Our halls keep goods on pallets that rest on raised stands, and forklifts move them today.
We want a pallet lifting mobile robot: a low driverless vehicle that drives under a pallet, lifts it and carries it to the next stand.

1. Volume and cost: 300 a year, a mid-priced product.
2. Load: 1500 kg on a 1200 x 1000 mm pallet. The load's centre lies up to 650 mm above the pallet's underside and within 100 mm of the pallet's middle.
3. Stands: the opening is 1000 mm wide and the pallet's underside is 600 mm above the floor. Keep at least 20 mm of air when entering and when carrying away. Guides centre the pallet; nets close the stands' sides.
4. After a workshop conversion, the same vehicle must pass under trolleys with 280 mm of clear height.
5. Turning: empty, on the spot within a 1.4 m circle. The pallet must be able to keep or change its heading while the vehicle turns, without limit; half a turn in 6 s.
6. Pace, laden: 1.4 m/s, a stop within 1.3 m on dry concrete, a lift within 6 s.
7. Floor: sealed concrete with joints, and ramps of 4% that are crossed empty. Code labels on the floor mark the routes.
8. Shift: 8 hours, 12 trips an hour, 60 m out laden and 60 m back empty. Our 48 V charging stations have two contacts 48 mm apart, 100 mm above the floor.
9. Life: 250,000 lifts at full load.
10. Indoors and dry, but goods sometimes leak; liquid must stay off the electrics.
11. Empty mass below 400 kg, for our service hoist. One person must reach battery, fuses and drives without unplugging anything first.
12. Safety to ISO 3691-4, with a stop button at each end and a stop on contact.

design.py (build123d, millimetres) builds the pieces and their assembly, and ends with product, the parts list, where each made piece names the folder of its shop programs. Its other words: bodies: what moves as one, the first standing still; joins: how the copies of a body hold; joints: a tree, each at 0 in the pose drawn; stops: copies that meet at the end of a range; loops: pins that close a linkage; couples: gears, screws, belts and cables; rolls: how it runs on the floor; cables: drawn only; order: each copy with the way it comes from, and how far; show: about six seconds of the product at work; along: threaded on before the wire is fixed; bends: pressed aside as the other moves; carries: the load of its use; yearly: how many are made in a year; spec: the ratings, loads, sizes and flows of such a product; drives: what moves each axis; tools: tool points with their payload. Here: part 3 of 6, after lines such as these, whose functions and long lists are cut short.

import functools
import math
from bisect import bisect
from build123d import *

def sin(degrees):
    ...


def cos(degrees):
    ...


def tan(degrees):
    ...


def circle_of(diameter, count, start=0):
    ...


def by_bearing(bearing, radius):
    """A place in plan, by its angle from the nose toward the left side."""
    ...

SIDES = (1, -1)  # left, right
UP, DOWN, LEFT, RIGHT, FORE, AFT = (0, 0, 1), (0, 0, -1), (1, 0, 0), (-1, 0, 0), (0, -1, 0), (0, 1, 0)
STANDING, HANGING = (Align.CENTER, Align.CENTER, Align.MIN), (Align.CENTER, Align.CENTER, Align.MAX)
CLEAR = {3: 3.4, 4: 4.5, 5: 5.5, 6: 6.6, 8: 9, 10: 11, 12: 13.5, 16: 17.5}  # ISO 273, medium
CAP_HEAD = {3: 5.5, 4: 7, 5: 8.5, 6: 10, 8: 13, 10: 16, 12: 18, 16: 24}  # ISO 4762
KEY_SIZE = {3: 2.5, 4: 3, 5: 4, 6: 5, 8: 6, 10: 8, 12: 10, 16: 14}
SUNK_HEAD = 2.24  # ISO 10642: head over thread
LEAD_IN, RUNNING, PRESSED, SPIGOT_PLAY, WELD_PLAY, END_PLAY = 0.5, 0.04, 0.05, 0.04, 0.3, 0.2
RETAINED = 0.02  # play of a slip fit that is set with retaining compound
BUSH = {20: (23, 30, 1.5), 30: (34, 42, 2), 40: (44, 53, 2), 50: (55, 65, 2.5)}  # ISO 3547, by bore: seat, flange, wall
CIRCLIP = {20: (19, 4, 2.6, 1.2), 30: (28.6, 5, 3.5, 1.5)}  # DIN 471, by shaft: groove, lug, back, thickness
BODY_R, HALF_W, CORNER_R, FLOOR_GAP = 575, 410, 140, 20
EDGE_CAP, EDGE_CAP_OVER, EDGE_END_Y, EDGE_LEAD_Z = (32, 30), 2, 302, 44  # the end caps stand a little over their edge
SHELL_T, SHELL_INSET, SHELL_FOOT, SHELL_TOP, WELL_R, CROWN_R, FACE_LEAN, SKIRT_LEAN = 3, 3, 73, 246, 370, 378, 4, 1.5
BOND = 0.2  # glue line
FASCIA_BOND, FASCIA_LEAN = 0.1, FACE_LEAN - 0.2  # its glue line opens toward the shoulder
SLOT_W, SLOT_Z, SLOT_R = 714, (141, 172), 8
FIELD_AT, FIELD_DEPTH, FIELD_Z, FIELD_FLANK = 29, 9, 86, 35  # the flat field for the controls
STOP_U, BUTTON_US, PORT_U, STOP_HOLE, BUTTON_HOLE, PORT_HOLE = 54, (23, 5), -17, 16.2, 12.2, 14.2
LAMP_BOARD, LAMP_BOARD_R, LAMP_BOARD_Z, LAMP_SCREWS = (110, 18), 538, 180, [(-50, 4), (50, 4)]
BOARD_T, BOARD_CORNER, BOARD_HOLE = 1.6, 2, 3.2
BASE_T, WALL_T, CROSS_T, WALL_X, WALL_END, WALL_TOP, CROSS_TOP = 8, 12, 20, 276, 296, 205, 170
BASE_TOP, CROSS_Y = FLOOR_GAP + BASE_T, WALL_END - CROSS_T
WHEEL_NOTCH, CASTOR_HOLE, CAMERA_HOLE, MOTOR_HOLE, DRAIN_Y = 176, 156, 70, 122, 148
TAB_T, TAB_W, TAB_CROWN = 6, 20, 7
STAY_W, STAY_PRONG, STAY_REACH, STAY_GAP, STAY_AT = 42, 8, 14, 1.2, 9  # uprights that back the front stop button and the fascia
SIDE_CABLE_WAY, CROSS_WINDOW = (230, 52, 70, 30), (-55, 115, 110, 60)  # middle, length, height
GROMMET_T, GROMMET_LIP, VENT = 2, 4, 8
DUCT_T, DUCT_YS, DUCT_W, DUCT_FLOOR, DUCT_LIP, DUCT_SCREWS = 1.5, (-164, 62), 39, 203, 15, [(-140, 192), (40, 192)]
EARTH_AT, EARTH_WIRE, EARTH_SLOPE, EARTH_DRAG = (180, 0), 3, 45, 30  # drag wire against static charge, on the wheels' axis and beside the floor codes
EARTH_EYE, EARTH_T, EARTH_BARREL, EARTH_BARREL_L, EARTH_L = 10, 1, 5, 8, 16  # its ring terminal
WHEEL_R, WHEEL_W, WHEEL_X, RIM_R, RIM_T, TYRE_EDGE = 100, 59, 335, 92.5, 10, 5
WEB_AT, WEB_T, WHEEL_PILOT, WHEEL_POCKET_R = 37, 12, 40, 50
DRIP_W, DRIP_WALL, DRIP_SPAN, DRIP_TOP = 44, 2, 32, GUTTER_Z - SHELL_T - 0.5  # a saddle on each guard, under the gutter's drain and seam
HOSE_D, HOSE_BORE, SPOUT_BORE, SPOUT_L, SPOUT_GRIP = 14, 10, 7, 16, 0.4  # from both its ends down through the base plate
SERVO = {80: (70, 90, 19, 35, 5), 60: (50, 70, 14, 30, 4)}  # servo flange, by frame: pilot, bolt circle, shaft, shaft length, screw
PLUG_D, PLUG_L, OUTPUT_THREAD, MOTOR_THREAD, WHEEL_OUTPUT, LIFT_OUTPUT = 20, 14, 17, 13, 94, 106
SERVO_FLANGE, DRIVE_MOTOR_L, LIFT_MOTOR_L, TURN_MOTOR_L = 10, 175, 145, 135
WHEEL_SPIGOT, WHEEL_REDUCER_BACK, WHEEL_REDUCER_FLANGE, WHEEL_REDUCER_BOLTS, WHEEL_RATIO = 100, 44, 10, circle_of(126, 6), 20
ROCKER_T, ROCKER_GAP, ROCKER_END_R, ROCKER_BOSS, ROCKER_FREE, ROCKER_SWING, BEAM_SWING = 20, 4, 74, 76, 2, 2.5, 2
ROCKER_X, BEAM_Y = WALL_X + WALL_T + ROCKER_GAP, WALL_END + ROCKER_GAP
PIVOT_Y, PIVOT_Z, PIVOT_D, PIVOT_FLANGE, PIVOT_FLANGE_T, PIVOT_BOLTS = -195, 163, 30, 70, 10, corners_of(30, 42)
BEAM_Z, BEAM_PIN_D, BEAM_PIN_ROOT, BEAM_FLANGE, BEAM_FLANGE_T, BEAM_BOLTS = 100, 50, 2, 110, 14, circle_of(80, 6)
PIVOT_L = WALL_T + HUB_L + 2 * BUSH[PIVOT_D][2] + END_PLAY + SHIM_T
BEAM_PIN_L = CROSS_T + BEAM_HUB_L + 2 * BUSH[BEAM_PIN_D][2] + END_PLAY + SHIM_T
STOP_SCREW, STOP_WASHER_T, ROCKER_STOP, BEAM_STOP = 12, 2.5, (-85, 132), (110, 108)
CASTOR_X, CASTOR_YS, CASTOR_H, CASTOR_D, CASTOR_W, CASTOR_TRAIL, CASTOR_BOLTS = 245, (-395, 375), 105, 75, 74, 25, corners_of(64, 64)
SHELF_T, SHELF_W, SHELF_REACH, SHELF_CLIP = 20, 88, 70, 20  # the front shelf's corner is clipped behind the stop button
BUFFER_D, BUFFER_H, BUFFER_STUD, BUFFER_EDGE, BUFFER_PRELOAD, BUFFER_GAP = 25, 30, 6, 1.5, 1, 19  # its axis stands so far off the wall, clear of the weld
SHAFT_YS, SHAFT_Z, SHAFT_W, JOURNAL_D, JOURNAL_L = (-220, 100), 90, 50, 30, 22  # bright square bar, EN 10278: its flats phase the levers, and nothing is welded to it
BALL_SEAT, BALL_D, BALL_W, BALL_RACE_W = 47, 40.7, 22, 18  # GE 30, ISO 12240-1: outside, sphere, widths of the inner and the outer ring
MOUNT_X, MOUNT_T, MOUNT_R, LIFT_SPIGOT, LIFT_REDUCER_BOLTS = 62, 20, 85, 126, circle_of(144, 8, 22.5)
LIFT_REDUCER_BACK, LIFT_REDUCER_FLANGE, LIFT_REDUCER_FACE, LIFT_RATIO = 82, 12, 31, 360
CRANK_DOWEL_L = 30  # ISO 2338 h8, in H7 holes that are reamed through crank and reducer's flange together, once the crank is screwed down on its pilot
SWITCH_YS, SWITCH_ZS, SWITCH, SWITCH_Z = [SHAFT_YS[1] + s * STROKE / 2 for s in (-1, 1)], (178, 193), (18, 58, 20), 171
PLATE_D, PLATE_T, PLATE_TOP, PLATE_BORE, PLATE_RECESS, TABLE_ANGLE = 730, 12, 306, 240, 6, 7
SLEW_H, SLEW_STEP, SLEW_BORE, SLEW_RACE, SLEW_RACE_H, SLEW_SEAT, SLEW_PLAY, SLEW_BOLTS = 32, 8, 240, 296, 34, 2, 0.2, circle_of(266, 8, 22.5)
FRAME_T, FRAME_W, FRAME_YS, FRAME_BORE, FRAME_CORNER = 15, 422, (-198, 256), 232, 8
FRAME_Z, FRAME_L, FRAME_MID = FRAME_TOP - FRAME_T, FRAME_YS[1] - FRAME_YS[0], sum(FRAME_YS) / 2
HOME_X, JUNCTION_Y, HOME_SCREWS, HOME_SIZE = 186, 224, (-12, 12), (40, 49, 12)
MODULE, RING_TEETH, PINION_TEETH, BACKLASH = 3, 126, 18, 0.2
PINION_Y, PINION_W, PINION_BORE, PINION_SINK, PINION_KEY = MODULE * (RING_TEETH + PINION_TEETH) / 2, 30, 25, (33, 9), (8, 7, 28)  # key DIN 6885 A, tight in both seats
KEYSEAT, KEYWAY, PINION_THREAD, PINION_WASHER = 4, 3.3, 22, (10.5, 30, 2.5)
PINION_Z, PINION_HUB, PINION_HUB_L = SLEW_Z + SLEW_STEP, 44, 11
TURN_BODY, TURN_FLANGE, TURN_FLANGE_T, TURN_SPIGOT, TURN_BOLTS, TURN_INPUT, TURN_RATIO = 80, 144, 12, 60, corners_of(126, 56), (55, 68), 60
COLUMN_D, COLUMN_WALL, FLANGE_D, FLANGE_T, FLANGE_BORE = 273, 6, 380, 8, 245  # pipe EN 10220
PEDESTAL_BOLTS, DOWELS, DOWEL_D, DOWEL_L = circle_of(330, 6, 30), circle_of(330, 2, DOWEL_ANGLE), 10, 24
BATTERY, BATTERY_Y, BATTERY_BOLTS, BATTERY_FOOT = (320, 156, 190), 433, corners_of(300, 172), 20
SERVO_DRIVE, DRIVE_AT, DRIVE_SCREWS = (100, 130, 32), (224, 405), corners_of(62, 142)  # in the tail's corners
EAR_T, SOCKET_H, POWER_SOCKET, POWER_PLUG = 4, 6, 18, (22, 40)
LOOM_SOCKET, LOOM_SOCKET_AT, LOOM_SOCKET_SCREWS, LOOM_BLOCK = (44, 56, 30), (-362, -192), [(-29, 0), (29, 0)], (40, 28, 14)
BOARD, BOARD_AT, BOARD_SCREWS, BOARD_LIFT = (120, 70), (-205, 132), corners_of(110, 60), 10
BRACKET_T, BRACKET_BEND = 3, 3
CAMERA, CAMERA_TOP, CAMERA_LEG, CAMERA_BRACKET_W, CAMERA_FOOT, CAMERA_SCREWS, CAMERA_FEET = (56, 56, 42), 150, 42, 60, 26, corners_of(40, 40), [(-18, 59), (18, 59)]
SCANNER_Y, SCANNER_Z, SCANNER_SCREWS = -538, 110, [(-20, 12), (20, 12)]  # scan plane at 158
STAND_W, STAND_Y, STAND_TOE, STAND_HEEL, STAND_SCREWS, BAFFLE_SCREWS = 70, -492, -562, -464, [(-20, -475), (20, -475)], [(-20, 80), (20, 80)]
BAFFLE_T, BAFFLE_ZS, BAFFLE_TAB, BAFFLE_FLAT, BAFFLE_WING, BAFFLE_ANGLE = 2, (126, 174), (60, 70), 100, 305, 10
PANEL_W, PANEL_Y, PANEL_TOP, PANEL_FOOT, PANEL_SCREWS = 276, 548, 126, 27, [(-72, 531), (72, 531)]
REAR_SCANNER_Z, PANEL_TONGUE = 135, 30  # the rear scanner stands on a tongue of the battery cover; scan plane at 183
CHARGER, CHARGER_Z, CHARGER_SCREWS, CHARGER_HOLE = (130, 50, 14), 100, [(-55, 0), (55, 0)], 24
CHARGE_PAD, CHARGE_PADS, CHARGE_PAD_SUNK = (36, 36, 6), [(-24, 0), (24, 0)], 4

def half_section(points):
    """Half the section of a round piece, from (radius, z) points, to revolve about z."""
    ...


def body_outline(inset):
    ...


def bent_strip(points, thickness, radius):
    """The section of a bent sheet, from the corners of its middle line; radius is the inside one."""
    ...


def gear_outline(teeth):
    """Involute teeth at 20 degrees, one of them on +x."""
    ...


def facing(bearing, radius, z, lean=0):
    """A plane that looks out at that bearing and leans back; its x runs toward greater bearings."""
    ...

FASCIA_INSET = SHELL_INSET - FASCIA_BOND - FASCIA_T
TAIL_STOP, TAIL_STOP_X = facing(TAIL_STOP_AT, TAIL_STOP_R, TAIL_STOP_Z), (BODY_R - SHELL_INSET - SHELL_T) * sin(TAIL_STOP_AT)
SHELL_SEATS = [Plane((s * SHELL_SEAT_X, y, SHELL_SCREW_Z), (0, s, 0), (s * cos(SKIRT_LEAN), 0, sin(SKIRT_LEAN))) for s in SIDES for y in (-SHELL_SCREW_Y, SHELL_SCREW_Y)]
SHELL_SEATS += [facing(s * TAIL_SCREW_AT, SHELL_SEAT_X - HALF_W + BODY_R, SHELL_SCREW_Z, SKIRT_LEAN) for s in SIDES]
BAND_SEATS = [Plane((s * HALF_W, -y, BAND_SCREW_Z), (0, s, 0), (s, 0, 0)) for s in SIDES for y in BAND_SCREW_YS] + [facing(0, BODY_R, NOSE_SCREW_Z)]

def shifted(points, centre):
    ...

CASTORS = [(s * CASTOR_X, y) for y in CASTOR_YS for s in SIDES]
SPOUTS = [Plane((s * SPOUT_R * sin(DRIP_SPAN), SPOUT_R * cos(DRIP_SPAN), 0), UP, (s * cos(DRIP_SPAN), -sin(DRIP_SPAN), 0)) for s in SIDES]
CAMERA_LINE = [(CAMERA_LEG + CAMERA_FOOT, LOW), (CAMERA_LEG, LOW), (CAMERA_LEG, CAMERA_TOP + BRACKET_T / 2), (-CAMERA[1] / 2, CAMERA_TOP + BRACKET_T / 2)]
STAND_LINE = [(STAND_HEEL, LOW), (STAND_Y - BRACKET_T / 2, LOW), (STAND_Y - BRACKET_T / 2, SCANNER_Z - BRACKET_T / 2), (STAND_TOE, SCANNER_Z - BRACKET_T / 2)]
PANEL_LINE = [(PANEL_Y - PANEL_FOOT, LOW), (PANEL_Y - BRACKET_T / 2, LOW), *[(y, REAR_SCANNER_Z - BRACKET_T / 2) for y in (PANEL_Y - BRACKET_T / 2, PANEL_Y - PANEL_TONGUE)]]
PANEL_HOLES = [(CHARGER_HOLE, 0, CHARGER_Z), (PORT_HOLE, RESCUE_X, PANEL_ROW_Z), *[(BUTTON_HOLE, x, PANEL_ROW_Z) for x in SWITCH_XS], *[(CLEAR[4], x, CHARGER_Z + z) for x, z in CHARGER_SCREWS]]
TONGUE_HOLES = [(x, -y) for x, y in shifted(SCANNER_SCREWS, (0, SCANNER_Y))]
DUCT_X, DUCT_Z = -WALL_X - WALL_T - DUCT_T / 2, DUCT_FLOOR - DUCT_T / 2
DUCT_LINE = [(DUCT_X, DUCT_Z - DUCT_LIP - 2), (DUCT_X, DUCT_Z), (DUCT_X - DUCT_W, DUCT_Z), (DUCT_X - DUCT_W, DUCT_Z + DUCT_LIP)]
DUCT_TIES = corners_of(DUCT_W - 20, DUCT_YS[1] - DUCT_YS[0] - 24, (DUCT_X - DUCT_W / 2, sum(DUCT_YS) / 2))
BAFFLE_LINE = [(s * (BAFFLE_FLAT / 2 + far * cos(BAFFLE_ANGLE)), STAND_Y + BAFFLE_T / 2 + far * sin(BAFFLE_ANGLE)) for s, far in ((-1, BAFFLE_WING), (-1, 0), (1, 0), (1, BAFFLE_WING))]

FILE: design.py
def make_camera_bracket():
    with BuildPart() as bracket:
        extrude(Plane.YZ * bent_strip(CAMERA_LINE, BRACKET_T, BRACKET_BEND), CAMERA_BRACKET_W / 2, both=True)
        for size, places in ((CLEAR[5], CAMERA_FEET), (CLEAR[4], CAMERA_SCREWS)):
            with Locations(*places):
                Hole(size / 2)
    return bracket.part


def make_scanner_stand():
    with BuildPart() as stand:
        extrude(Plane.YZ * bent_strip(STAND_LINE, BRACKET_T, BRACKET_BEND), STAND_W / 2, both=True)
        for size, places in ((CLEAR[5], STAND_SCREWS), (CLEAR[3], shifted(SCANNER_SCREWS, (0, SCANNER_Y)))):
            with Locations(*places):
                Hole(size / 2)
        with Locations(*[(x, STAND_Y, z) for x, z in BAFFLE_SCREWS]):
            Cylinder(CLEAR[4] / 2, 3 * BRACKET_T, rotation=(90, 0, 0), mode=Mode.SUBTRACT)
    return stand.part


def make_slot_baffle():
    """The black wall behind the scanner's slot."""
    with BuildPart() as baffle:
        extrude(Pos(0, 0, BAFFLE_ZS[0]) * bent_strip(BAFFLE_LINE, BAFFLE_T, BAFFLE_T), BAFFLE_ZS[1] - BAFFLE_ZS[0], UP)
        with Locations((0, STAND_Y + BAFFLE_T / 2, BAFFLE_TAB[1])):
            Box(BAFFLE_TAB[0], BAFFLE_T, BAFFLE_ZS[0] - BAFFLE_TAB[1], align=STANDING)
        with Locations(*[(x, STAND_Y, z) for x, z in BAFFLE_SCREWS]):
            Cylinder(CLEAR[4] / 2, 3 * BAFFLE_T, rotation=(90, 0, 0), mode=Mode.SUBTRACT)
    return baffle.part


def make_battery_cover():
    with BuildPart() as cover:
        extrude(Plane.YZ * bent_strip(PANEL_LINE, BRACKET_T, BRACKET_BEND), PANEL_W / 2, both=True)
        with Locations(*[(s * (PANEL_W + STAND_W) / 2, PANEL_Y, PANEL_TOP) for s in SIDES]):
            Box(PANEL_W, 3 * PANEL_TONGUE, PANEL_TONGUE, align=STANDING, mode=Mode.SUBTRACT)
        for size, places, z in ((CLEAR[5], PANEL_SCREWS, BASE_TOP), (CLEAR[3], TONGUE_HOLES, REAR_SCANNER_Z)):
            with Locations(*[(x, y, z) for x, y in places]):
                Hole(size / 2, BRACKET_T)
        for size, x, z in PANEL_HOLES:
            with Locations((x, PANEL_Y, z)):
                Cylinder(size / 2, 3 * BRACKET_T, rotation=(90, 0, 0), mode=Mode.SUBTRACT)
    return cover.part


def make_cable_duct():
    """Carries the leads that run forward over the right wheel's reducer; they are tied through its floor."""
    with BuildPart() as duct:
        extrude(Plane.XZ.offset(-DUCT_YS[1]) * bent_strip(DUCT_LINE, DUCT_T, DUCT_T), DUCT_YS[1] - DUCT_YS[0], FORE)
        with Locations(*[(x, y, DUCT_FLOOR) for x, y in DUCT_TIES]):
            Hole(CLEAR[5] / 2, DUCT_T)
        with Locations(*[(DUCT_X, y, z) for y, z in DUCT_SCREWS]):
            Cylinder(CLEAR[4] / 2, 3 * DUCT_T, rotation=(0, 90, 0), mode=Mode.SUBTRACT)
    return duct.part


def make_board(size, holes):
    with BuildPart() as board:
        with BuildSketch():
            RectangleRounded(*size, BOARD_CORNER)
        extrude(amount=BOARD_T)
        with Locations(*holes):
            Hole(BOARD_HOLE / 2)
    return board.part


def make_interface_board():
    return make_board(BOARD, BOARD_SCREWS)


def make_lamp_board():
    return make_board(LAMP_BOARD, LAMP_SCREWS)


# ================================================================ Standard parts
@functools.cache
def make_screw(kind, size, length):
    """ISO 4762 cap, ISO 7380 button, ISO 10642 countersunk, ISO 4017 hexagon and ISO 4026 set screws."""
    with BuildPart() as screw:
        Cylinder(size / 2, length, align=HANGING)
        chamfer(screw.edges().sort_by(Axis.Z)[0], min(0.12 * size, 0.6))
        top = {"ISO4762": size, "ISO7380": 0.55 * size}.get(kind, 0)
        if kind == "ISO4762":
            Cylinder(CAP_HEAD[size] / 2, top, align=STANDING)
        elif kind == "ISO7380":
            revolve(half_section([(0, 0), (0.95 * size, 0), (0.95 * size, 0.15 * top), (0.8 * size, 0.6 * top), (0.42 * size, top), (0, top)]), Axis.Z)
        elif kind == "ISO10642":
            Cone(size / 2, SUNK_HEAD * size / 2, (SUNK_HEAD - 1) * size / 2, align=HANGING)
        elif kind == "ISO4017":
            with BuildSketch():
                RegularPolygon(0.75 * size, 6, major_radius=False)
            extrude(amount=0.625 * size)
        if kind != "ISO4017":
            with BuildSketch(Plane.XY.offset(top)):
                RegularPolygon(KEY_SIZE[size] / 2 * (1 if kind == "ISO4762" else 0.7), 6, major_radius=False)
            extrude(amount=-0.4 * size, mode=Mode.SUBTRACT)
    return screw.part


def make_tapping_screw():
    with BuildPart() as screw:  # ISO 7049, 2.9 x 9.5
        revolve(half_section([(0, -9.5), (0.3, -9.5), (1.45, -7.2), (1.45, 0), (2.75, 0), (2.75, 1.4), (1.8, 2.4), (0, 2.4)]), Axis.Z)
    return screw.part


def make_nut(size, flats, height):
    with BuildPart() as nut:
        with BuildSketch():
            RegularPolygon(flats / 2, 6, major_radius=False)
            Circle(size / 2, mode=Mode.SUBTRACT)
        extrude(amount=height)
    return nut.part


def make_washer(bore, outside, thickness):
    with BuildPart() as washer:
        Cylinder(outside / 2, thickness, align=STANDING)
        Hole(bore / 2)
    return washer.part


def make_dowel(size, length):
    with BuildPart() as dowel:  # ISO 2338
        Cylinder(size / 2, length, align=STANDING)
        chamfer(dowel.edges().filter_by(GeomType.CIRCLE), size / 10)
    return dowel.part


def make_bush(bore, length, flanged=True):
    """A wrapped composite bush, ISO 3547; its body goes down from z = 0."""
    seat, flange, wall = BUSH[bore]
    with BuildPart() as bush:
        Cylinder(seat / 2, length - wall * flanged, align=HANGING)
        chamfer(bush.edges().sort_by(Axis.Z)[0], 0.4)
        if flanged:
            Cylinder(flange / 2, wall, align=STANDING)
        Hole(bore / 2)
    return bush.part


def make_ball_race():
    with BuildPart() as ring:  # ISO 12240-1, outer ring
        Cylinder(BALL_SEAT / 2, BALL_RACE_W)
        chamfer(ring.edges().filter_by(GeomType.CIRCLE), LEAD_IN)
        Sphere((BALL_D + RUNNING) / 2, mode=Mode.SUBTRACT)
    return ring.part


def make_ball_ring():
    with BuildPart() as ring:  # ISO 12240-1, inner ring
        Sphere(BALL_D / 2)
        Box(BALL_SEAT, BALL_SEAT, BALL_W, mode=Mode.INTERSECT)
        Hole(JOURNAL_D / 2)
    return ring.part


def make_buffer():
    """Drawn at its free height."""
    with BuildPart() as buffer:
        Cylinder(BUFFER_D / 2, BUFFER_H, align=STANDING)
        chamfer(buffer.edges().sort_by(Axis.Z)[-1], BUFFER_EDGE)
        Cylinder(BUFFER_STUD / 2, BASE_T, align=HANGING)
    return buffer.part


def make_earth_terminal():
    """Meets the chassis through its screw's bare thread."""
    with BuildPart() as terminal:
        with BuildSketch():
            Circle(EARTH_EYE / 2)
            Rectangle(EARTH_WIRE, EARTH_L, align=(Align.CENTER, Align.MAX))
        extrude(amount=EARTH_T)
        with Locations(Plane((0, -EARTH_L, EARTH_T / 2 + EARTH_BARREL / 2), LEFT, AFT)):
            Cylinder(EARTH_BARREL / 2, EARTH_BARREL_L, align=STANDING)
        Hole(CLEAR[5] / 2)
    return terminal.part


def make_drain_hose():
    """From a spout of the drip tray to the underside of the base plate, in the tray's coordinates."""
    start, knee = SPOUTS[0].offset(1), SPOUTS[0].offset(SPOUT_L + 2).origin
    bend = (DRAIN_Y - knee.X) / (1 - sin(DRIP_SPAN))
    upright = (DRAIN_Y, knee.Y - bend * cos(DRIP_SPAN))
    with BuildPart() as hose:
        with BuildLine() as path:
            Line(start.origin, knee)
            RadiusArc(knee, upright, bend)
            Line(upright, (DRAIN_Y, FLOOR_GAP - WHEEL_R))
        with BuildSketch(start):
            Circle(HOSE_D / 2)
            Circle(HOSE_BORE / 2, mode=Mode.SUBTRACT)
        sweep(path=path.line)
    return hose.part


def make_circlip(shaft):
    groove, lug, back, thickness = CIRCLIP[shaft]
    with BuildPart() as ring:  # DIN 471
        with BuildSketch():
            with Locations((0, 0.2 * back)):
                Circle(groove / 2 + 0.8 * back)
            Rectangle(12, groove / 2 + lug, align=(Align.CENTER, Align.MAX))
            Circle(groove / 2 + lug, mode=Mode.INTERSECT)
            Circle(groove / 2, mode=Mode.SUBTRACT)
            Rectangle(3.6, shaft, align=(Align.CENTER, Align.MAX), mode=Mode.SUBTRACT)
            with Locations(*[by_bearing(s * 19, (groove + lug) / 2) for s in SIDES]):
                Circle(1, mode=Mode.SUBTRACT)
        extrude(amount=thickness)
    return ring.part


KEY_AT = Location(Plane((PINION_BORE / 2 - KEYSEAT, 0, (PINION_W - PINION_SINK[1] - PINION_HUB_L) / 2), UP, LEFT))  # on the pinion


def make_key():
    with BuildPart() as key:  # DIN 6885 A
        with BuildSketch():
            SlotOverall(PINION_KEY[2], PINION_KEY[0])
        extrude(amount=PINION_KEY[1])
    return key.part


def make_standoff():
    with BuildPart() as standoff:
        with BuildSketch():
            RegularPolygon(5.5 / 2, 6, major_radius=False)
        extrude(amount=BOARD_LIFT)
        Cylinder(3 / 2, 6, align=HANGING)
        with Locations((0, 0, BOARD_LIFT)):
            Hole(3 / 2, 7)
    return standoff.part


# ================================================================ Bought drives and bearings
def servo_bolts(frame):
    return circle_of(SERVO[frame][1], 4, 45)


def rotor_section(frame, play=0):
    """Shaft, bearing seats and magnets, from the rear end forward."""
    _, _, size, length, _ = SERVO[frame]
    r, magnets, end = size / 2 + play, 0.27 * frame + 10 * play, -22 - 0.8 * frame
    return half_section([(0, end - 20 - play), (r, end - 20 - play), (r, end - play), (magnets, end - play), (magnets, play - 22), (r, play - 22), (r, length - LEAD_IN), (r - LEAD_IN, length), (0, length)])


def make_servo_case(frame, length):
    """Stator, brake and encoder in their case; its flange bears at z = 0, one hybrid plug at the back."""
    pilot, _, _, _, screw = SERVO[frame]
    with BuildPart() as case:
        with BuildSketch():
            Rectangle(frame, frame)
            Circle(0.62 * frame, mode=Mode.INTERSECT)
        extrude(amount=-length)
        with BuildSketch(Plane.XY.offset(-SERVO_FLANGE)):  # flutes for the screws
            with Locations(*[(1.2 * x, 1.2 * y) for x, y in servo_bolts(frame)]):
                Circle(0.1 * SERVO[frame][1] + CAP_HEAD[screw] / 2 + 1.5)
        extrude(amount=-length, mode=Mode.SUBTRACT)
        for z in (0.65 * length, 0.85 * length):  # seams of brake and encoder cover
            with BuildSketch(Plane.XY.offset(-z)):
                Rectangle(2 * frame, 2 * frame)
                Rectangle(frame - 2, frame - 2, mode=Mode.SUBTRACT)
            extrude(amount=-1.5, mode=Mode.SUBTRACT)
        Cylinder((pilot - SPIGOT_PLAY) / 2, 3, align=STANDING)
        with Locations((0, 0, -length)):
            Cylinder(PLUG_D / 2, PLUG_L, align=HANGING)
        revolve(rotor_section(frame, 0.05), Axis.Z, mode=Mode.SUBTRACT)
        with Locations(*servo_bolts(frame)):
            Hole(CLEAR[screw] / 2)
    return case.part


def make_servo_shaft(frame):
    with BuildPart() as shaft:
        revolve(rotor_section(frame), Axis.Z)
    return shaft.part


def clamp_seat(frame):
    """Where the clamp screw of a reducer's input bears, from the motor's face inward."""
    _, _, shaft, _, screw = SERVO[frame]
    return Location(Plane((shaft / 2 + screw + 0.5, screw - 1, 13), LEFT, AFT))


def input_room(frame, depth):
    """What a reducer's housing leaves free for the motor's pilot and for its own input shaft, from the motor's face inward."""
    pilot, _, shaft, length, _ = SERVO[frame]
    hub = shaft + 3.05
    return half_section([(0, 0), (pilot / 2, 0), (pilot / 2, 4), (shaft / 2 + 3, 4), (shaft / 2 + 3, 5.95), (hub, 5.95), (hub, length + 4.05), (7.05, length + 4.05), (7.05, depth), (0, depth)])


def make_reducer_input(frame, depth):
    """Slit clamp hub and sun shaft, from the motor's face inward."""
    _, _, shaft, length, screw = SERVO[frame]
    with BuildPart() as hub:
        revolve(half_section([(shaft / 2, 6), (shaft + 3, 6), (shaft + 3, length + 4), (7, length + 4), (7, depth), (0, depth), (0, length + 1), (shaft / 2, length + 1)]), Axis.Z)
        Box(2 * shaft, 1.5, 22, align=(Align.MIN, Align.CENTER, Align.MIN), mode=Mode.SUBTRACT)
        with Locations(clamp_seat(frame)):
            Cylinder(CAP_HEAD[screw] / 2 + 0.25, 2 * shaft, align=STANDING, mode=Mode.SUBTRACT)
            Cylinder(CLEAR[screw] / 2, screw - 1, align=HANGING, mode=Mode.SUBTRACT)
            Cylinder(screw / 2, 2 * shaft, align=HANGING, mode=Mode.SUBTRACT)
    return hub.part


def output_section(face, size, play=0):
    """A flanged output from z = 12 to its face, held between two bearings."""
    r = size / 2 + play
    return [(0, 12 - play), (r - 3, 12 - play), (r - 3, 18 + play), (r - 6, 18 + play), (r - 6, face - 10 - play), (r, face - 10 - play), (r, face), (0, face)]


def make_reducer_output(face, size, pilot, pilot_l, bolts, dowels=()):
    with BuildPart() as output:
        revolve(half_section(output_section(face, size)), Axis.Z)
        with Locations((0, 0, face)):
            Cylinder((pilot - SPIGOT_PLAY) / 2, pilot_l, align=STANDING)
        chamfer(output.edges().filter_by(GeomType.CIRCLE).sort_by(Axis.Z)[-1], LEAD_IN)
        Cylinder(7.1, 17, align=STANDING, mode=Mode.SUBTRACT)  # the sun shaft's end runs here
        for across, depth, (x, y) in [*[(8, OUTPUT_THREAD, at) for at in bolts], *[(DOWEL_D, CRANK_DOWEL_L / 2, at) for at in dowels]]:
            with Locations((x, y, face)):
                Hole(across / 2, depth)
    return output.part


def make_reducer_housing(outside, back, face, size, bolts):
    with BuildPart() as housing:
        revolve(half_section([(0, -back), *outside, (0, outside[-1][1])]), Axis.Z)
        revolve(half_section(output_section(face, size, 0.05)), Axis.Z, mode=Mode.SUBTRACT)
        revolve(Pos(0, 0, -back) * input_room(80, back + 12), Axis.Z, mode=Mode.SUBTRACT)
        with Locations(Pos(0, 0, -back) * clamp_seat(80)):
            Cylinder(5, 70, align=STANDING, mode=Mode.SUBTRACT)  # for the clamp screw's key
        with Locations(*bolts):
            Hole(CLEAR[8] / 2)
        with Locations(*[(x, y, -back) for x, y in servo_bolts(80)]):
            Hole(5 / 2, MOTOR_THREAD)
    return housing.part


WHEEL_FACE = WHEEL_X + WEB_AT - ROCKER_X - ROCKER_T


def make_wheel_reducer():
    spigot, back, flange = (WHEEL_SPIGOT - SPIGOT_PLAY) / 2, WHEEL_REDUCER_BACK, WHEEL_REDUCER_FLANGE
    outside = [(spigot - LEAD_IN, -back), (spigot, 1 - back), (spigot, 0), (72, 0), (72, flange), (54, flange), (54, WHEEL_FACE - 6), (51, WHEEL_FACE - 3)]
    return make_reducer_housing(outside, back, WHEEL_FACE, WHEEL_OUTPUT, WHEEL_REDUCER_BOLTS)


def make_lift_reducer():
    spigot, back, flange = (LIFT_SPIGOT - SPIGOT_PLAY) / 2, LIFT_REDUCER_BACK, LIFT_REDUCER_FLANGE
    outside = [(53, -back), (53, 36 - back), (60, 40 - back), (60, -flange), (80, -flange), (80, 0), (spigot, 0), (spigot, LIFT_REDUCER_FACE - 5), (spigot - 1, LIFT_REDUCER_FACE - 4)]
    return make_reducer_housing(outside, back, LIFT_REDUCER_FACE, LIFT_OUTPUT, LIFT_REDUCER_BOLTS)


TURN_MOTOR_AT = Location(Plane((-TURN_INPUT[0], 0, -TURN_INPUT[1]), FORE, LEFT))
TURN_SHOULDER, TURN_SHAFT_L = PINION_Z - PINION_HUB_L - FRAME_Z, PINION_HUB_L + PINION_W - PINION_SINK[1] - 0.5


def turn_output_section(play=0):
    """The bevel wheel's stub, the planet carrier between its two taper roller bearings, and the seal's land."""
    foot = -TURN_INPUT[1] - 20 - play
    return [(0, foot), (13 + play, foot), (13 + play, -40 - play), (26 + play, -40 - play), (26 + play, -4 + play), (17.5 + play, -4 + play), (17.5 + play, TURN_SHOULDER), (0, TURN_SHOULDER)]

def make_turn_reducer():
    with BuildPart() as housing:
        with BuildSketch():
            RectangleRounded(TURN_FLANGE, TURN_BODY, 8)
        extrude(amount=-TURN_FLANGE_T)
        with BuildSketch():
            RectangleRounded(TURN_BODY, TURN_BODY, 8)
        extrude(amount=-TURN_INPUT[1] - TURN_BODY / 2)
        Cylinder((TURN_SPIGOT - SPIGOT_PLAY) / 2, 8, align=STANDING)
        with Locations(TURN_MOTOR_AT):
            Cylinder(24, 30, align=STANDING)
            Box(60, 60, 12, align=STANDING)
        with Locations(*TURN_BOLTS):
            Hole(CLEAR[8] / 2, TURN_FLANGE_T)
        with Locations(*[TURN_MOTOR_AT * Pos(x, y) for x, y in servo_bolts(60)]):
            Hole(4 / 2, 12)
        with Locations(TURN_MOTOR_AT * clamp_seat(60)):
            Cylinder(4, TURN_BODY / 2, align=STANDING, mode=Mode.SUBTRACT)  # for the clamp screw's key
        revolve(half_section(turn_output_section(0.05)), Axis.Z, mode=Mode.SUBTRACT)
        revolve(TURN_MOTOR_AT * input_room(60, TURN_INPUT[0] - 12), Axis((0, 0, -TURN_INPUT[1]), LEFT), mode=Mode.SUBTRACT)
    return housing.part


def make_turn_output():
    with BuildPart() as shaft:
        revolve(half_section(turn_output_section()), Axis.Z)
        with Locations((0, 0, TURN_SHOULDER)):
            Cylinder((PINION_BORE - RETAINED) / 2, TURN_SHAFT_L, align=STANDING)
        chamfer(shaft.edges().sort_by(Axis.Z)[-1], LEAD_IN)
        with Locations((0, 0, TURN_SHOULDER + TURN_SHAFT_L)):
            Hole(10 / 2, PINION_THREAD)
        add(Pos(0, 0, TURN_SHOULDER + PINION_HUB_L) * KEY_AT * make_key(), mode=Mode.SUBTRACT)
    return shaft.part


def race_section(play=0):
    r, middle = SLEW_RACE / 2 + play, (SLEW_H + SLEW_STEP) / 2
    return [(SLEW_BORE / 2, 0), (r, 0), (r, middle - 5 - play), (r + 5, middle - play), (r + 5, middle + play + 1), (r, middle + 6 + play), (r, SLEW_RACE_H + 100 * play), (SLEW_BORE / 2, SLEW_RACE_H + 100 * play)]


def make_slewing_inner():
    with BuildPart() as ring:
        revolve(half_section(race_section()), Axis.Z)
        with Locations(*[(x, y, SLEW_RACE_H) for x, y in SLEW_BOLTS]):
            CounterBoreHole(CLEAR[10] / 2, 9, 11)
    return ring.part


def make_slewing_gear():
    with BuildPart() as ring:
        extrude(Pos(0, 0, SLEW_STEP) * gear_outline(RING_TEETH), SLEW_H, UP)
        Hole(SLEW_BORE / 2 + 1)
        revolve(half_section(race_section(0.07)), Axis.Z, mode=Mode.SUBTRACT)
        with Locations((0, 0, SLEW_STEP + SLEW_H)):
            with Locations(*PEDESTAL_BOLTS):
                Hole(12 / 2, 26)
            with Locations(*DOWELS):
                Hole(DOWEL_D / 2, DOWEL_L - FLANGE_T - PLATE_T + PLATE_RECESS)
    return ring.part


def king_pin(play=0):
    return half_section([(0, 0), (35, 0), (35, -14 - play), (11 + play, -14 - play), (11 + play, -20 + play), (16 + play, -20 + play), (16 + play, -24 - play), (0, -24 - play)])


CASTOR_AXLE = (0, CASTOR_TRAIL, CASTOR_D / 2 - CASTOR_H)


def make_castor_plate():
    with BuildPart() as plate:
        with BuildSketch():
            RectangleRounded(84, 84, 8)
        extrude(amount=-8)
        revolve(king_pin(), Axis.Z)
        with Locations(*CASTOR_BOLTS):
            Hole(8 / 2)
    return plate.part


def make_castor_fork():
    with BuildPart() as fork:
        with Locations((0, 0, -14)):
            Cylinder(34, 14, align=HANGING)
        with BuildSketch(Plane.YZ):
            Polygon((-30, -27), (CASTOR_TRAIL - 12, CASTOR_AXLE[2] - 10), (CASTOR_TRAIL + 15, CASTOR_AXLE[2]), (32, -27), align=None)
            with Locations(CASTOR_AXLE[1:]):
                Circle(16)
        extrude(amount=6, both=True)
        revolve(king_pin(0.05), Axis.Z, mode=Mode.SUBTRACT)
        with Locations(CASTOR_AXLE):
            Cylinder(8.05, 20, rotation=(0, 90, 0), mode=Mode.SUBTRACT)
    return fork.part


def make_castor_wheels():
    r, w = CASTOR_D / 2, CASTOR_W / 2
    half = [(8, 6.1), (14, 6.1), (14, 7), (r - 2, 7), (r, 9), (r, w - 2), (r - 2, w), (r - 10, w), (r - 12, w - 3), (10, w - 3), (10, w), (0, w)]
    with BuildPart() as wheels:
        revolve(half_section(half + [(x, -z) for x, z in half[::-1]]), Axis.Z)
    return wheels.part


# ================================================================ Bought electrics
COMPUTER_PORTS = [(x, y) for y in (18, -14) for x in (42, 14, -14, -42)]
SAFETY_PORTS = [(x, y) for y in (12, -12) for x in (46, 23, 0, -23, -46)] + [(11.5, 0)]
FUSE_PORTS, CONTACTOR_PORTS, MINUS_PORTS = [(-30, 0), (30, 0), (0, 0)], [(0, 14), (0, -14), (-17, 0), (17, 18), (17, 0)], [(0, 17), (0, -17), (0, 0)]
PRECHARGE_PORTS, LOOM_PORT = [(0, 18), (0, 0), (0, -18)], [(-12, 14)]
STUD_D, STUD_H, DRIVE_STUDS = 14, 10, [(0, y) for y in (-55, -33, -8)]  # under caps: plus, minus, and a plug for bus or brake release
DRIVE_MOTOR_PORTS = [Plane((x, -SERVO_DRIVE[1] / 2, SERVO_DRIVE[2] / 2), LEFT, FORE) for x in (-14, 14)]
DRIVE_PORTS = [Plane((x, -SERVO_DRIVE[1] / 2, z), LEFT, FORE) for x in (-42, 42) for z in (11, 24)]  # link, inputs and brake resistor
BATTERY_PORTS = [Plane((s * BATTERY[0] / 2, y, z), AFT, (s, 0, 0)) for s, y, z in ((1, -58, 128), (1, -30, 128), (1, 47, 66), (-1, 47, 66))]  # plus, minus; charge plus, minus
BATTERY_PORTS += [Plane((-BATTERY[0] / 2, y, z), AFT, RIGHT) for y, z in ((-58, 128), (20, 92))]  # CAN, main switch


def make_unit(size, screws, ports=(), fins=0):
    """A boxed unit on a foot plate with M4 holes; its sockets stand on the lid."""
    wide, long, high = size
    with BuildPart() as unit:
        with BuildSketch():
            RectangleRounded(wide, long, 3)
        extrude(amount=high)
        with BuildSketch():
            RectangleRounded(max(wide, 2 * max(x for x, _ in screws) + 10), max(long, 2 * max(y for _, y in screws) + 10), 3)
        extrude(amount=EAR_T)
        if fins:
            with Locations(*[(s * wide / 2, 0, high * (k + 1.5) / (fins + 2)) for k in range(fins) for s in SIDES]):
                Box(8, long - 16, 3, mode=Mode.SUBTRACT)
        with Locations(*screws):
            Hole(CLEAR[4] / 2)
        if ports:
            with Locations(*[(x, y, high) for x, y in ports]):
                Cylinder(6, SOCKET_H, align=STANDING)
    return unit.part


def make_servo_drive():
    with BuildPart() as drive:
        add(make_unit(SERVO_DRIVE, DRIVE_SCREWS, fins=4))
        with Locations(*[(x, y, SERVO_DRIVE[2]) for x, y in DRIVE_STUDS]):
            Cylinder(STUD_D / 2, STUD_H, align=STANDING)
        for size, ports in ((POWER_SOCKET, DRIVE_MOTOR_PORTS), (10, DRIVE_PORTS)):
            with Locations(*ports):
                Cylinder(size / 2, SOCKET_H, align=STANDING)
    return drive.part


def make_power_plug():
    with BuildPart() as plug:
        Cylinder(POWER_PLUG[0] / 2, POWER_PLUG[1], align=STANDING)
        chamfer(plug.edges().sort_by(Axis.Z)[-1], 3)
        Cylinder(POWER_SOCKET / 2, SOCKET_H, align=STANDING, mode=Mode.SUBTRACT)
    return plug.part


def make_battery():
    wide, long, high = BATTERY
    with BuildPart() as battery:
        with BuildSketch():
            RectangleRounded(wide, long, 6)
        extrude(amount=high)
        with Locations(*[(s * (wide / 2 - 50), 0, high) for s in SIDES]):
            Box(30, 110, 30, mode=Mode.SUBTRACT)  # grips
        with BuildSketch():
            with GridLocations(wide - BATTERY_FOOT, 0, 2, 1):
                RectangleRounded(BATTERY_FOOT, 2 * BATTERY_BOLTS[0][1] + 16, 4)
        extrude(amount=EAR_T)
        with Locations(*BATTERY_BOLTS):
            Hole(CLEAR[6] / 2)
        with Locations(*BATTERY_PORTS):
            Cylinder(POWER_SOCKET / 2, SOCKET_H, align=STANDING)
    return battery.part


def make_loom_block():
    with BuildPart() as block:
        with BuildSketch():
            RectangleRounded(*LOOM_BLOCK[:2], 3)
        extrude(amount=LOOM_BLOCK[2])
    return block.part


STICK_CLIP_Z = 4  # of the lead over the glued face


def make_stick_clip():
    with BuildPart() as clip:
        Box(16, 16, 1.5, align=STANDING)
        Box(8, 8, 2 * STICK_CLIP_Z, align=STANDING)
        with Locations((0, 0, STICK_CLIP_Z)):
            Cylinder(2, 16, rotation=(0, 90, 0), mode=Mode.SUBTRACT)
    return clip.part


def make_charge_block():
    with BuildPart() as block:
        with BuildSketch():
            RectangleRounded(*CHARGER[:2], 5)
        extrude(amount=CHARGER[2])
        with Locations(*[(x, y, CHARGER[2] - CHARGE_PAD_SUNK) for x, y in CHARGE_PADS]):
            add(make_charge_contact(), mode=Mode.SUBTRACT)
        with Locations(*CHARGER_SCREWS):
            Hole(CLEAR[4] / 2)
    return block.part


@functools.cache
def make_charge_contact():
    with BuildPart() as contact:
        Box(*CHARGE_PAD, align=STANDING)
        chamfer(contact.edges().group_by(Axis.Z)[-1], 1)
        Box(CHARGE_PAD[0] + 4, CHARGE_PAD[1] + 4, 2, align=STANDING)  # keys it in the block
    return contact.part


def make_grommet():
    with BuildPart() as grommet:
        for grown, depth in ((0, -WALL_T), (GROMMET_LIP, GROMMET_T)):
            with BuildSketch():
                SlotOverall(*[size + 2 * grown for size in SIDE_CABLE_WAY[2:]])
                SlotOverall(*[size - 2 * GROMMET_T for size in SIDE_CABLE_WAY[2:]], mode=Mode.SUBTRACT)
            extrude(amount=depth)
    return grommet.part


POWER_D, HYBRID_D = 8, 12  # the cables that the clips hold: 16 mm2, and a motor's
P_CLIP_W, P_CLIP_T, P_CLIP_BEND, P_CLIP_HOLE, P_CLIP_LEG, P_CLIP_END = 10, 1.2, 1, 4.4, 8, 5  # band; from the cable to the screw, and on to the end
P_CLIP_SHUT = 2 * P_CLIP_T + 0.2


def make_p_clip(d):
    """Its screw stands at the origin, its cable on -x."""
    r, b, x = (d + P_CLIP_T) / 2, P_CLIP_BEND + P_CLIP_T / 2, -d / 2 - P_CLIP_LEG  # to the middle of the band: the loop, the upper leg's bend
    hub, upper = r + P_CLIP_T / 2, P_CLIP_SHUT - P_CLIP_T / 2
    fall = math.degrees(math.asin((hub - upper - b) / (r + b)))
    knee = x + (r + b) * cos(fall)
    with BuildPart() as band:
        with BuildLine(Plane.XZ) as path:
            Line((P_CLIP_END, P_CLIP_T / 2), (x, P_CLIP_T / 2))
            CenterArc((x, hub), r, -90, -270 - fall)
            CenterArc((knee, upper + b), b, 180 - fall, 90 + fall)
            Line((knee, upper), (P_CLIP_END, upper))
        with BuildSketch(Plane((P_CLIP_END, 0, P_CLIP_T / 2), AFT, RIGHT)):
            Rectangle(P_CLIP_W, P_CLIP_T)
        sweep(path=path.line)
        Cylinder(P_CLIP_HOLE / 2, 10, mode=Mode.SUBTRACT)
        fillet(band.edges().filter_by(Axis.Z).group_by(Axis.X)[-1], 0.4 * P_CLIP_W)  # the legs' rounded ends
    return band.part


def make_antenna():
    with BuildPart() as antenna:
        Cylinder(5, 50, align=STANDING)
        fillet(antenna.edges().sort_by(Axis.Z)[-1], 4)
    return antenna.part


def make_scanner_body():
    with BuildPart() as body:
        with BuildSketch():
            RectangleRounded(50, 50, 6)
        extrude(amount=SLOT_Z[0] - SCANNER_Z)
        with Locations(*SCANNER_SCREWS):
            Hole(3 / 2, 8)
    return body.part


def make_scanner_window():
    with BuildPart() as window:
        Cone(18, 12.5, 37, align=STANDING)
        fillet(window.edges().sort_by(Axis.Z)[-1], 2)
    return window.part


def make_camera():
    with BuildPart() as camera:
        with BuildSketch():
            RectangleRounded(*CAMERA[:2], 5)
        extrude(amount=-CAMERA[2])
        with Locations((0, 0, -CAMERA[2])):
            Cylinder(27, 14, align=HANGING)  # ring light
            Cylinder(13, 22, align=HANGING)  # lens
        with Locations(*CAMERA_SCREWS):
            Hole(4 / 2, 10)
    return camera.part


def make_frame_block():
    """Home switch and junction box have one case."""
    with BuildPart() as block:
        with Locations((0, (HOME_SIZE[1] - FRAME_T) / 2)):
            Box(*HOME_SIZE, align=STANDING)
        chamfer(block.edges().filter_by(Axis.Y).group_by(Axis.Z)[-1], 1.5)
        with Locations(*[(x, 0) for x in HOME_SCREWS]):
            Hole(CLEAR[4] / 2)
    return block.part


def make_lift_switch():
    with BuildPart() as switch:
        with Locations((0, SWITCH_Z)):
            Box(*SWITCH, align=STANDING)
        with Locations(*[(0, z) for z in SWITCH_ZS]):
            Hole(4 / 2, 12)
    return switch.part


def make_contact_edge(foot, height, depth):
    with BuildPart() as edge:
        with BuildSketch(Plane.XY.offset(FLOOR_GAP + foot)):
            add(body_outline(-BOND - depth))
            add(body_outline(-BOND), mode=Mode.SUBTRACT)
            split(bisect_by=Plane.XZ.offset(EDGE_END_Y + 5))
        extrude(amount=height)
        with BuildSketch(Plane.YZ.offset(HALF_W + BOND)):
            with Locations((-EDGE_END_Y - EDGE_CAP[0] / 2, FLOOR_GAP + EDGE_CAP[1] / 2)):
                RectangleRounded(*EDGE_CAP, 4)
        end_cap = extrude(amount=depth + EDGE_CAP_OVER, taper=3)
        mirror(end_cap, about=Plane.YZ)
    return edge.part


LEGEND_T, PORT_DEEP = 0.5, 18
EMERGENCY_STOP_D = 16  # threaded body in the hole
EMERGENCY_STOP_COLLAR = 20  # collar diameter
EMERGENCY_STOP_COLLAR_H = 5  # collar height
EMERGENCY_STOP_HEAD = 30  # mushroom head diameter
EMERGENCY_STOP_HEAD_H = 14  # head height
EMERGENCY_STOP_RISE = 27  # head's top above the panel, without a key
EMERGENCY_STOP_TRAVEL = 4  # travel to the latch
EMERGENCY_STOP_KEY_D = 0  # lock barrel in the head, 0 for twist release
EMERGENCY_STOP_PANEL = 2  # panel thickness that it is drawn for
EMERGENCY_STOP_MAX_PANEL = 3.5  # thickest panel
EMERGENCY_STOP_NUT = 20  # fixing ring diameter
EMERGENCY_STOP_NUT_H = 4  # fixing ring height
EMERGENCY_STOP_DEEP = 28  # depth behind the panel's front, without solder tabs
EMERGENCY_STOP_BLOCK_W = 8.8  # width of one contact block
EMERGENCY_STOP_BLOCK_L = 17.8  # length of the contact blocks
EMERGENCY_STOP_BLOCKS = 2  # contact blocks side by side
EMERGENCY_STOP_SCREW = 0  # head of a terminal screw, turned from behind (0: solder tabs)
EMERGENCY_STOP_TERM_W = 2.8  # solder tab's width (0: screw terminals)
EMERGENCY_STOP_TERM_T = 0.5  # solder tab's thickness
EMERGENCY_STOP_TERM_L = 6  # solder tab's length


def make_emergency_stop_body():
    with BuildPart() as body:
        Cylinder(EMERGENCY_STOP_COLLAR / 2, EMERGENCY_STOP_COLLAR_H, align=(Align.CENTER, Align.CENTER, Align.MIN))
        fillet(body.edges().group_by(Axis.Z)[-1], 1.2)
        Cylinder(EMERGENCY_STOP_D / 2, EMERGENCY_STOP_MAX_PANEL + EMERGENCY_STOP_NUT_H + 2, rotation=(180, 0, 0), align=(Align.CENTER, Align.CENTER, Align.MIN))
        with Locations((0, 0, EMERGENCY_STOP_COLLAR_H)):
            Cylinder(0.41 * EMERGENCY_STOP_D + 0.15, 2 * EMERGENCY_STOP_TRAVEL + 2, mode=Mode.SUBTRACT)  # the head's stem slides here
    return body.part


def make_emergency_stop_head():
    with BuildPart() as head:
        with Locations((0, 0, EMERGENCY_STOP_RISE - EMERGENCY_STOP_HEAD_H / 2)):
            Cylinder(EMERGENCY_STOP_HEAD / 2, EMERGENCY_STOP_HEAD_H)
        fillet(head.edges().group_by(Axis.Z)[-1], 0.5 * EMERGENCY_STOP_HEAD_H)
        fillet(head.edges().group_by(Axis.Z)[0], 1.5)
        with Locations((0, 0, EMERGENCY_STOP_COLLAR_H - 0.8)):
            Cylinder(0.41 * EMERGENCY_STOP_D, EMERGENCY_STOP_RISE - EMERGENCY_STOP_COLLAR_H - 2, align=(Align.CENTER, Align.CENTER, Align.MIN))
        if EMERGENCY_STOP_KEY_D:
            with Locations((0, 0, EMERGENCY_STOP_RISE - 1)):
                Cylinder(EMERGENCY_STOP_KEY_D / 2, 5, align=(Align.CENTER, Align.CENTER, Align.MIN))
            with Locations((0, 0, EMERGENCY_STOP_RISE + 4)):
                Box(2, 0.55 * EMERGENCY_STOP_KEY_D, 6, mode=Mode.SUBTRACT)  # keyway
        else:
            with BuildSketch(Plane.XY.offset(EMERGENCY_STOP_RISE)):  # arrows that show the way to turn
                for a in (0, 120, 240):
                    SlotArc(CenterArc((0, 0), 0.19 * EMERGENCY_STOP_HEAD, a, 60), 0.035 * EMERGENCY_STOP_HEAD)
                    with Locations(Location((0.19 * EMERGENCY_STOP_HEAD * math.cos(math.radians(a)), 0.19 * EMERGENCY_STOP_HEAD * math.sin(math.radians(a)), 0), (0, 0, a + 30))):
                        RegularPolygon(0.07 * EMERGENCY_STOP_HEAD, 3)
            extrude(amount=-0.7, mode=Mode.SUBTRACT)
    return head.part


def make_emergency_stop_nut():
    with BuildPart() as nut:
        with Locations((0, 0, -EMERGENCY_STOP_PANEL - EMERGENCY_STOP_NUT_H / 2)):
            Cylinder(EMERGENCY_STOP_NUT / 2, EMERGENCY_STOP_NUT_H)
            with PolarLocations(EMERGENCY_STOP_NUT / 2, 12):
                Cylinder(0.05 * EMERGENCY_STOP_NUT, EMERGENCY_STOP_NUT_H, mode=Mode.SUBTRACT)
            Cylinder(EMERGENCY_STOP_D / 2, EMERGENCY_STOP_NUT_H, mode=Mode.SUBTRACT)
    return nut.part


def make_emergency_stop_contacts():
    top = -EMERGENCY_STOP_MAX_PANEL - EMERGENCY_STOP_NUT_H - 2
    with BuildPart() as contacts:
        with Locations((0, 0, top - 3)):
            Box(EMERGENCY_STOP_COLLAR, EMERGENCY_STOP_COLLAR, 6)  # coupling on the body's end
        fillet(contacts.edges().filter_by(Axis.Z), 2)
        with Locations((0, 0, (top - 6 - EMERGENCY_STOP_DEEP) / 2)):
            with GridLocations(EMERGENCY_STOP_BLOCK_W, 0, EMERGENCY_STOP_BLOCKS, 1):
                Box(EMERGENCY_STOP_BLOCK_W - 0.3, EMERGENCY_STOP_BLOCK_L, EMERGENCY_STOP_DEEP + top - 6)
        if EMERGENCY_STOP_SCREW:
            with GridLocations(EMERGENCY_STOP_BLOCK_W, EMERGENCY_STOP_BLOCK_L, EMERGENCY_STOP_BLOCKS, 2):
                with Locations((0, 0, 8 - EMERGENCY_STOP_DEEP)):
                    Box(4.5, 12, 4.5, mode=Mode.SUBTRACT)  # the wire goes in at the block's end
            with GridLocations(EMERGENCY_STOP_BLOCK_W, EMERGENCY_STOP_BLOCK_L - 10, EMERGENCY_STOP_BLOCKS, 2):
                with Locations((0, 0, -EMERGENCY_STOP_DEEP)):
                    Cylinder(EMERGENCY_STOP_SCREW / 2 + 0.5, 6, mode=Mode.SUBTRACT)
                with Locations((0, 0, 2.2 - EMERGENCY_STOP_DEEP)):
                    Cylinder(EMERGENCY_STOP_SCREW / 2, 2.4)  # terminal screw, sunk
                with Locations((0, 0, 1 - EMERGENCY_STOP_DEEP)):
                    Box(EMERGENCY_STOP_SCREW, 1, 1.6, mode=Mode.SUBTRACT)
        else:
            with Locations((0, 0, -EMERGENCY_STOP_DEEP - EMERGENCY_STOP_TERM_L / 2)):
                with GridLocations(EMERGENCY_STOP_BLOCK_W, EMERGENCY_STOP_BLOCK_L - 1.6 * EMERGENCY_STOP_TERM_W, EMERGENCY_STOP_BLOCKS, 2):
                    Box(EMERGENCY_STOP_TERM_W, EMERGENCY_STOP_TERM_T, EMERGENCY_STOP_TERM_L)
    return contacts.part


PANEL_PUSH_BUTTON_BARREL = 12  # barrel thread, major diameter
PANEL_PUSH_BUTTON_HEAD = 14  # head diameter
PANEL_PUSH_BUTTON_HEAD_H = 1.5  # head height
PANEL_PUSH_BUTTON_BUTTON = 9  # button diameter
PANEL_PUSH_BUTTON_RAISE = 0.3  # how far the button stands above the head
PANEL_PUSH_BUTTON_TRAVEL = 1.5  # button travel
PANEL_PUSH_BUTTON_THREAD_L = 12  # threaded length behind the panel's front
PANEL_PUSH_BUTTON_DEPTH = 18  # depth behind the panel's front, without the tabs
PANEL_PUSH_BUTTON_TABS = [[-2.5, 0], [2.5, 0]]  # tabs' places, x and y
PANEL_PUSH_BUTTON_TAB_L = 5  # tab length
PANEL_PUSH_BUTTON_NUT = 14  # nut across flats
PANEL_PUSH_BUTTON_PANEL = 2  # panel thickness for which the nut is drawn
PANEL_PUSH_BUTTON_RING = []  # diameter of the light ring, on lit sizes


def make_panel_push_button_body():
    with BuildPart() as body:
        with Locations((0, 0, PANEL_PUSH_BUTTON_HEAD_H / 2)):
            Cylinder(PANEL_PUSH_BUTTON_HEAD / 2, PANEL_PUSH_BUTTON_HEAD_H)
        chamfer(body.edges().sort_by(Axis.Z)[-1], 0.8)
        with Locations((0, 0, -PANEL_PUSH_BUTTON_THREAD_L / 2)):
            Cylinder(PANEL_PUSH_BUTTON_BARREL / 2, PANEL_PUSH_BUTTON_THREAD_L)
        with Locations((0, 0, -PANEL_PUSH_BUTTON_DEPTH / 2)):
            Cylinder(PANEL_PUSH_BUTTON_BARREL / 2 - 1, PANEL_PUSH_BUTTON_DEPTH)  # plastic switch block
        with Locations(*[(x, y, -PANEL_PUSH_BUTTON_DEPTH - PANEL_PUSH_BUTTON_TAB_L / 2) for x, y in PANEL_PUSH_BUTTON_TABS]):
            Box(0.5, 2.2 if PANEL_PUSH_BUTTON_BARREL < 14 else 2.8, PANEL_PUSH_BUTTON_TAB_L)
        with Locations(*[Location((x, y, -PANEL_PUSH_BUTTON_DEPTH - PANEL_PUSH_BUTTON_TAB_L + 2), (0, 90, 0)) for x, y in PANEL_PUSH_BUTTON_TABS]):
            Cylinder(0.6, 1, mode=Mode.SUBTRACT)
        for ring in PANEL_PUSH_BUTTON_RING:  # light ring round the button
            with Locations((0, 0, PANEL_PUSH_BUTTON_HEAD_H)):
                Cylinder(ring / 2, 0.5, mode=Mode.SUBTRACT)
        with Locations((0, 0, PANEL_PUSH_BUTTON_HEAD_H - 2.6 - PANEL_PUSH_BUTTON_TRAVEL)):
            Cylinder(PANEL_PUSH_BUTTON_BUTTON / 2 + 0.1, 9, align=(Align.CENTER, Align.CENTER, Align.MIN), mode=Mode.SUBTRACT)
    return body.part


def make_panel_push_button_button():
    with BuildPart() as button:
        with Locations((0, 0, PANEL_PUSH_BUTTON_HEAD_H - 2.5)):
            Cylinder(PANEL_PUSH_BUTTON_BUTTON / 2, 2.5 + PANEL_PUSH_BUTTON_RAISE, align=(Align.CENTER, Align.CENTER, Align.MIN))
        fillet(button.edges().sort_by(Axis.Z)[-1], 0.25)
    return button.part


def make_panel_push_button_nut():
    with BuildPart() as nut:
        with BuildSketch(Plane.XY.offset(-PANEL_PUSH_BUTTON_PANEL)):
            RegularPolygon(PANEL_PUSH_BUTTON_NUT / 2, 6, major_radius=False)
            Circle(PANEL_PUSH_BUTTON_BARREL / 2 + 0.04, mode=Mode.SUBTRACT)
        extrude(amount=-3)
    return nut.part


def make_service_port():
    with BuildPart() as port:
        with BuildSketch():
            RectangleRounded(18, 18, 2)
        extrude(amount=2)
        Cylinder(7, PORT_DEEP, align=HANGING)
        with Locations((0, 0, 2)):
            Box(11, 10, 16, mode=Mode.SUBTRACT)
    return port.part


# ================================================================ Places
def on(point, axis=UP, across=None):
    """A place with its z along axis; on an upright face its y points up."""
    return Location(Plane(point, across or (LEFT if axis[2] else (-axis[1], axis[0], 0)), axis))


def each(places, points, z=0, turn=Location()):
    return [place * Pos(x, y, z) * turn for place in places for x, y in points]


def raised(places, z, turn=Location()):
    return each(places, [(0, 0)], z, turn)


def swung(s, x, pin, angle):
    """A lever or link on side s, with its outer face at x and its lead-ins toward the middle."""
    return on((s * x, *pin), (-s, 0, 0), (0, cos(angle), sin(angle)))


OVER, HALF_TURN = Rot(180, 0, 0), Rot(0, 0, 180)
FLOOR = [on((0, 0, BASE_TOP))]
ENDS = [Location(), HALF_TURN]  # nose, tail
BAND_PLACES, NOSE_PLACES = [[end * seat.location for end in ENDS for seat in seats] for seats in (BAND_SEATS[:-1], BAND_SEATS[-1:])]
SHELL_PLACES = [seat.location for seat in SHELL_SEATS]
PIVOTS, BEAM_PIVOT = [on((s * WALL_X, PIVOT_Y, PIVOT_Z), (s, 0, 0)) for s in SIDES], on((0, CROSS_Y, BEAM_Z), AFT)
HUBS = raised(PIVOTS, WALL_T + BUSH[PIVOT_D][2]) + raised([BEAM_PIVOT], CROSS_T + BUSH[BEAM_PIN_D][2])
END_CAPS = raised(PIVOTS, PIVOT_L) + raised([BEAM_PIVOT], BEAM_PIN_L)
SWING_STOPS = [*[on((s * (WALL_X + WALL_T), *ROCKER_STOP), (s, 0, 0)) for s in SIDES], on((BEAM_STOP[0], WALL_END, BEAM_STOP[1]), AFT)]
STAY_BACK = SHELL_T + STAY_GAP + TAB_T
FASCIA_R = BODY_R - FASCIA_INSET - (FIELD_Z + STAY_REACH - SHELL_FOOT) * tan(FASCIA_LEAN)  # at the stays' top
FASCIA_STAYS = [facing(at, r - STAY_BACK, BASE_TOP).location * Pos(u, 0) for at, r, u in ((-FIELD_AT, FASCIA_R - FIELD_DEPTH, -STOP_U), (-STAY_AT, FASCIA_R, 0), (STAY_AT, FASCIA_R, 0))]
TAIL_STAY = TAIL_STOP.location * Rot(0, 180, 0)
CASTOR_PLACES = [on((x, y, CASTOR_H)) for x, y in CASTORS]
SHELVES = [CASTOR_PLACES[0], CASTOR_PLACES[1] * Pos(0, 0, SHELF_T) * Rot(0, 180, 0)]  # the right one lies turned over
BEAM_SHELVES = [on((x, y, CASTOR_H), UP, FORE) for x, y in CASTORS[2:]]
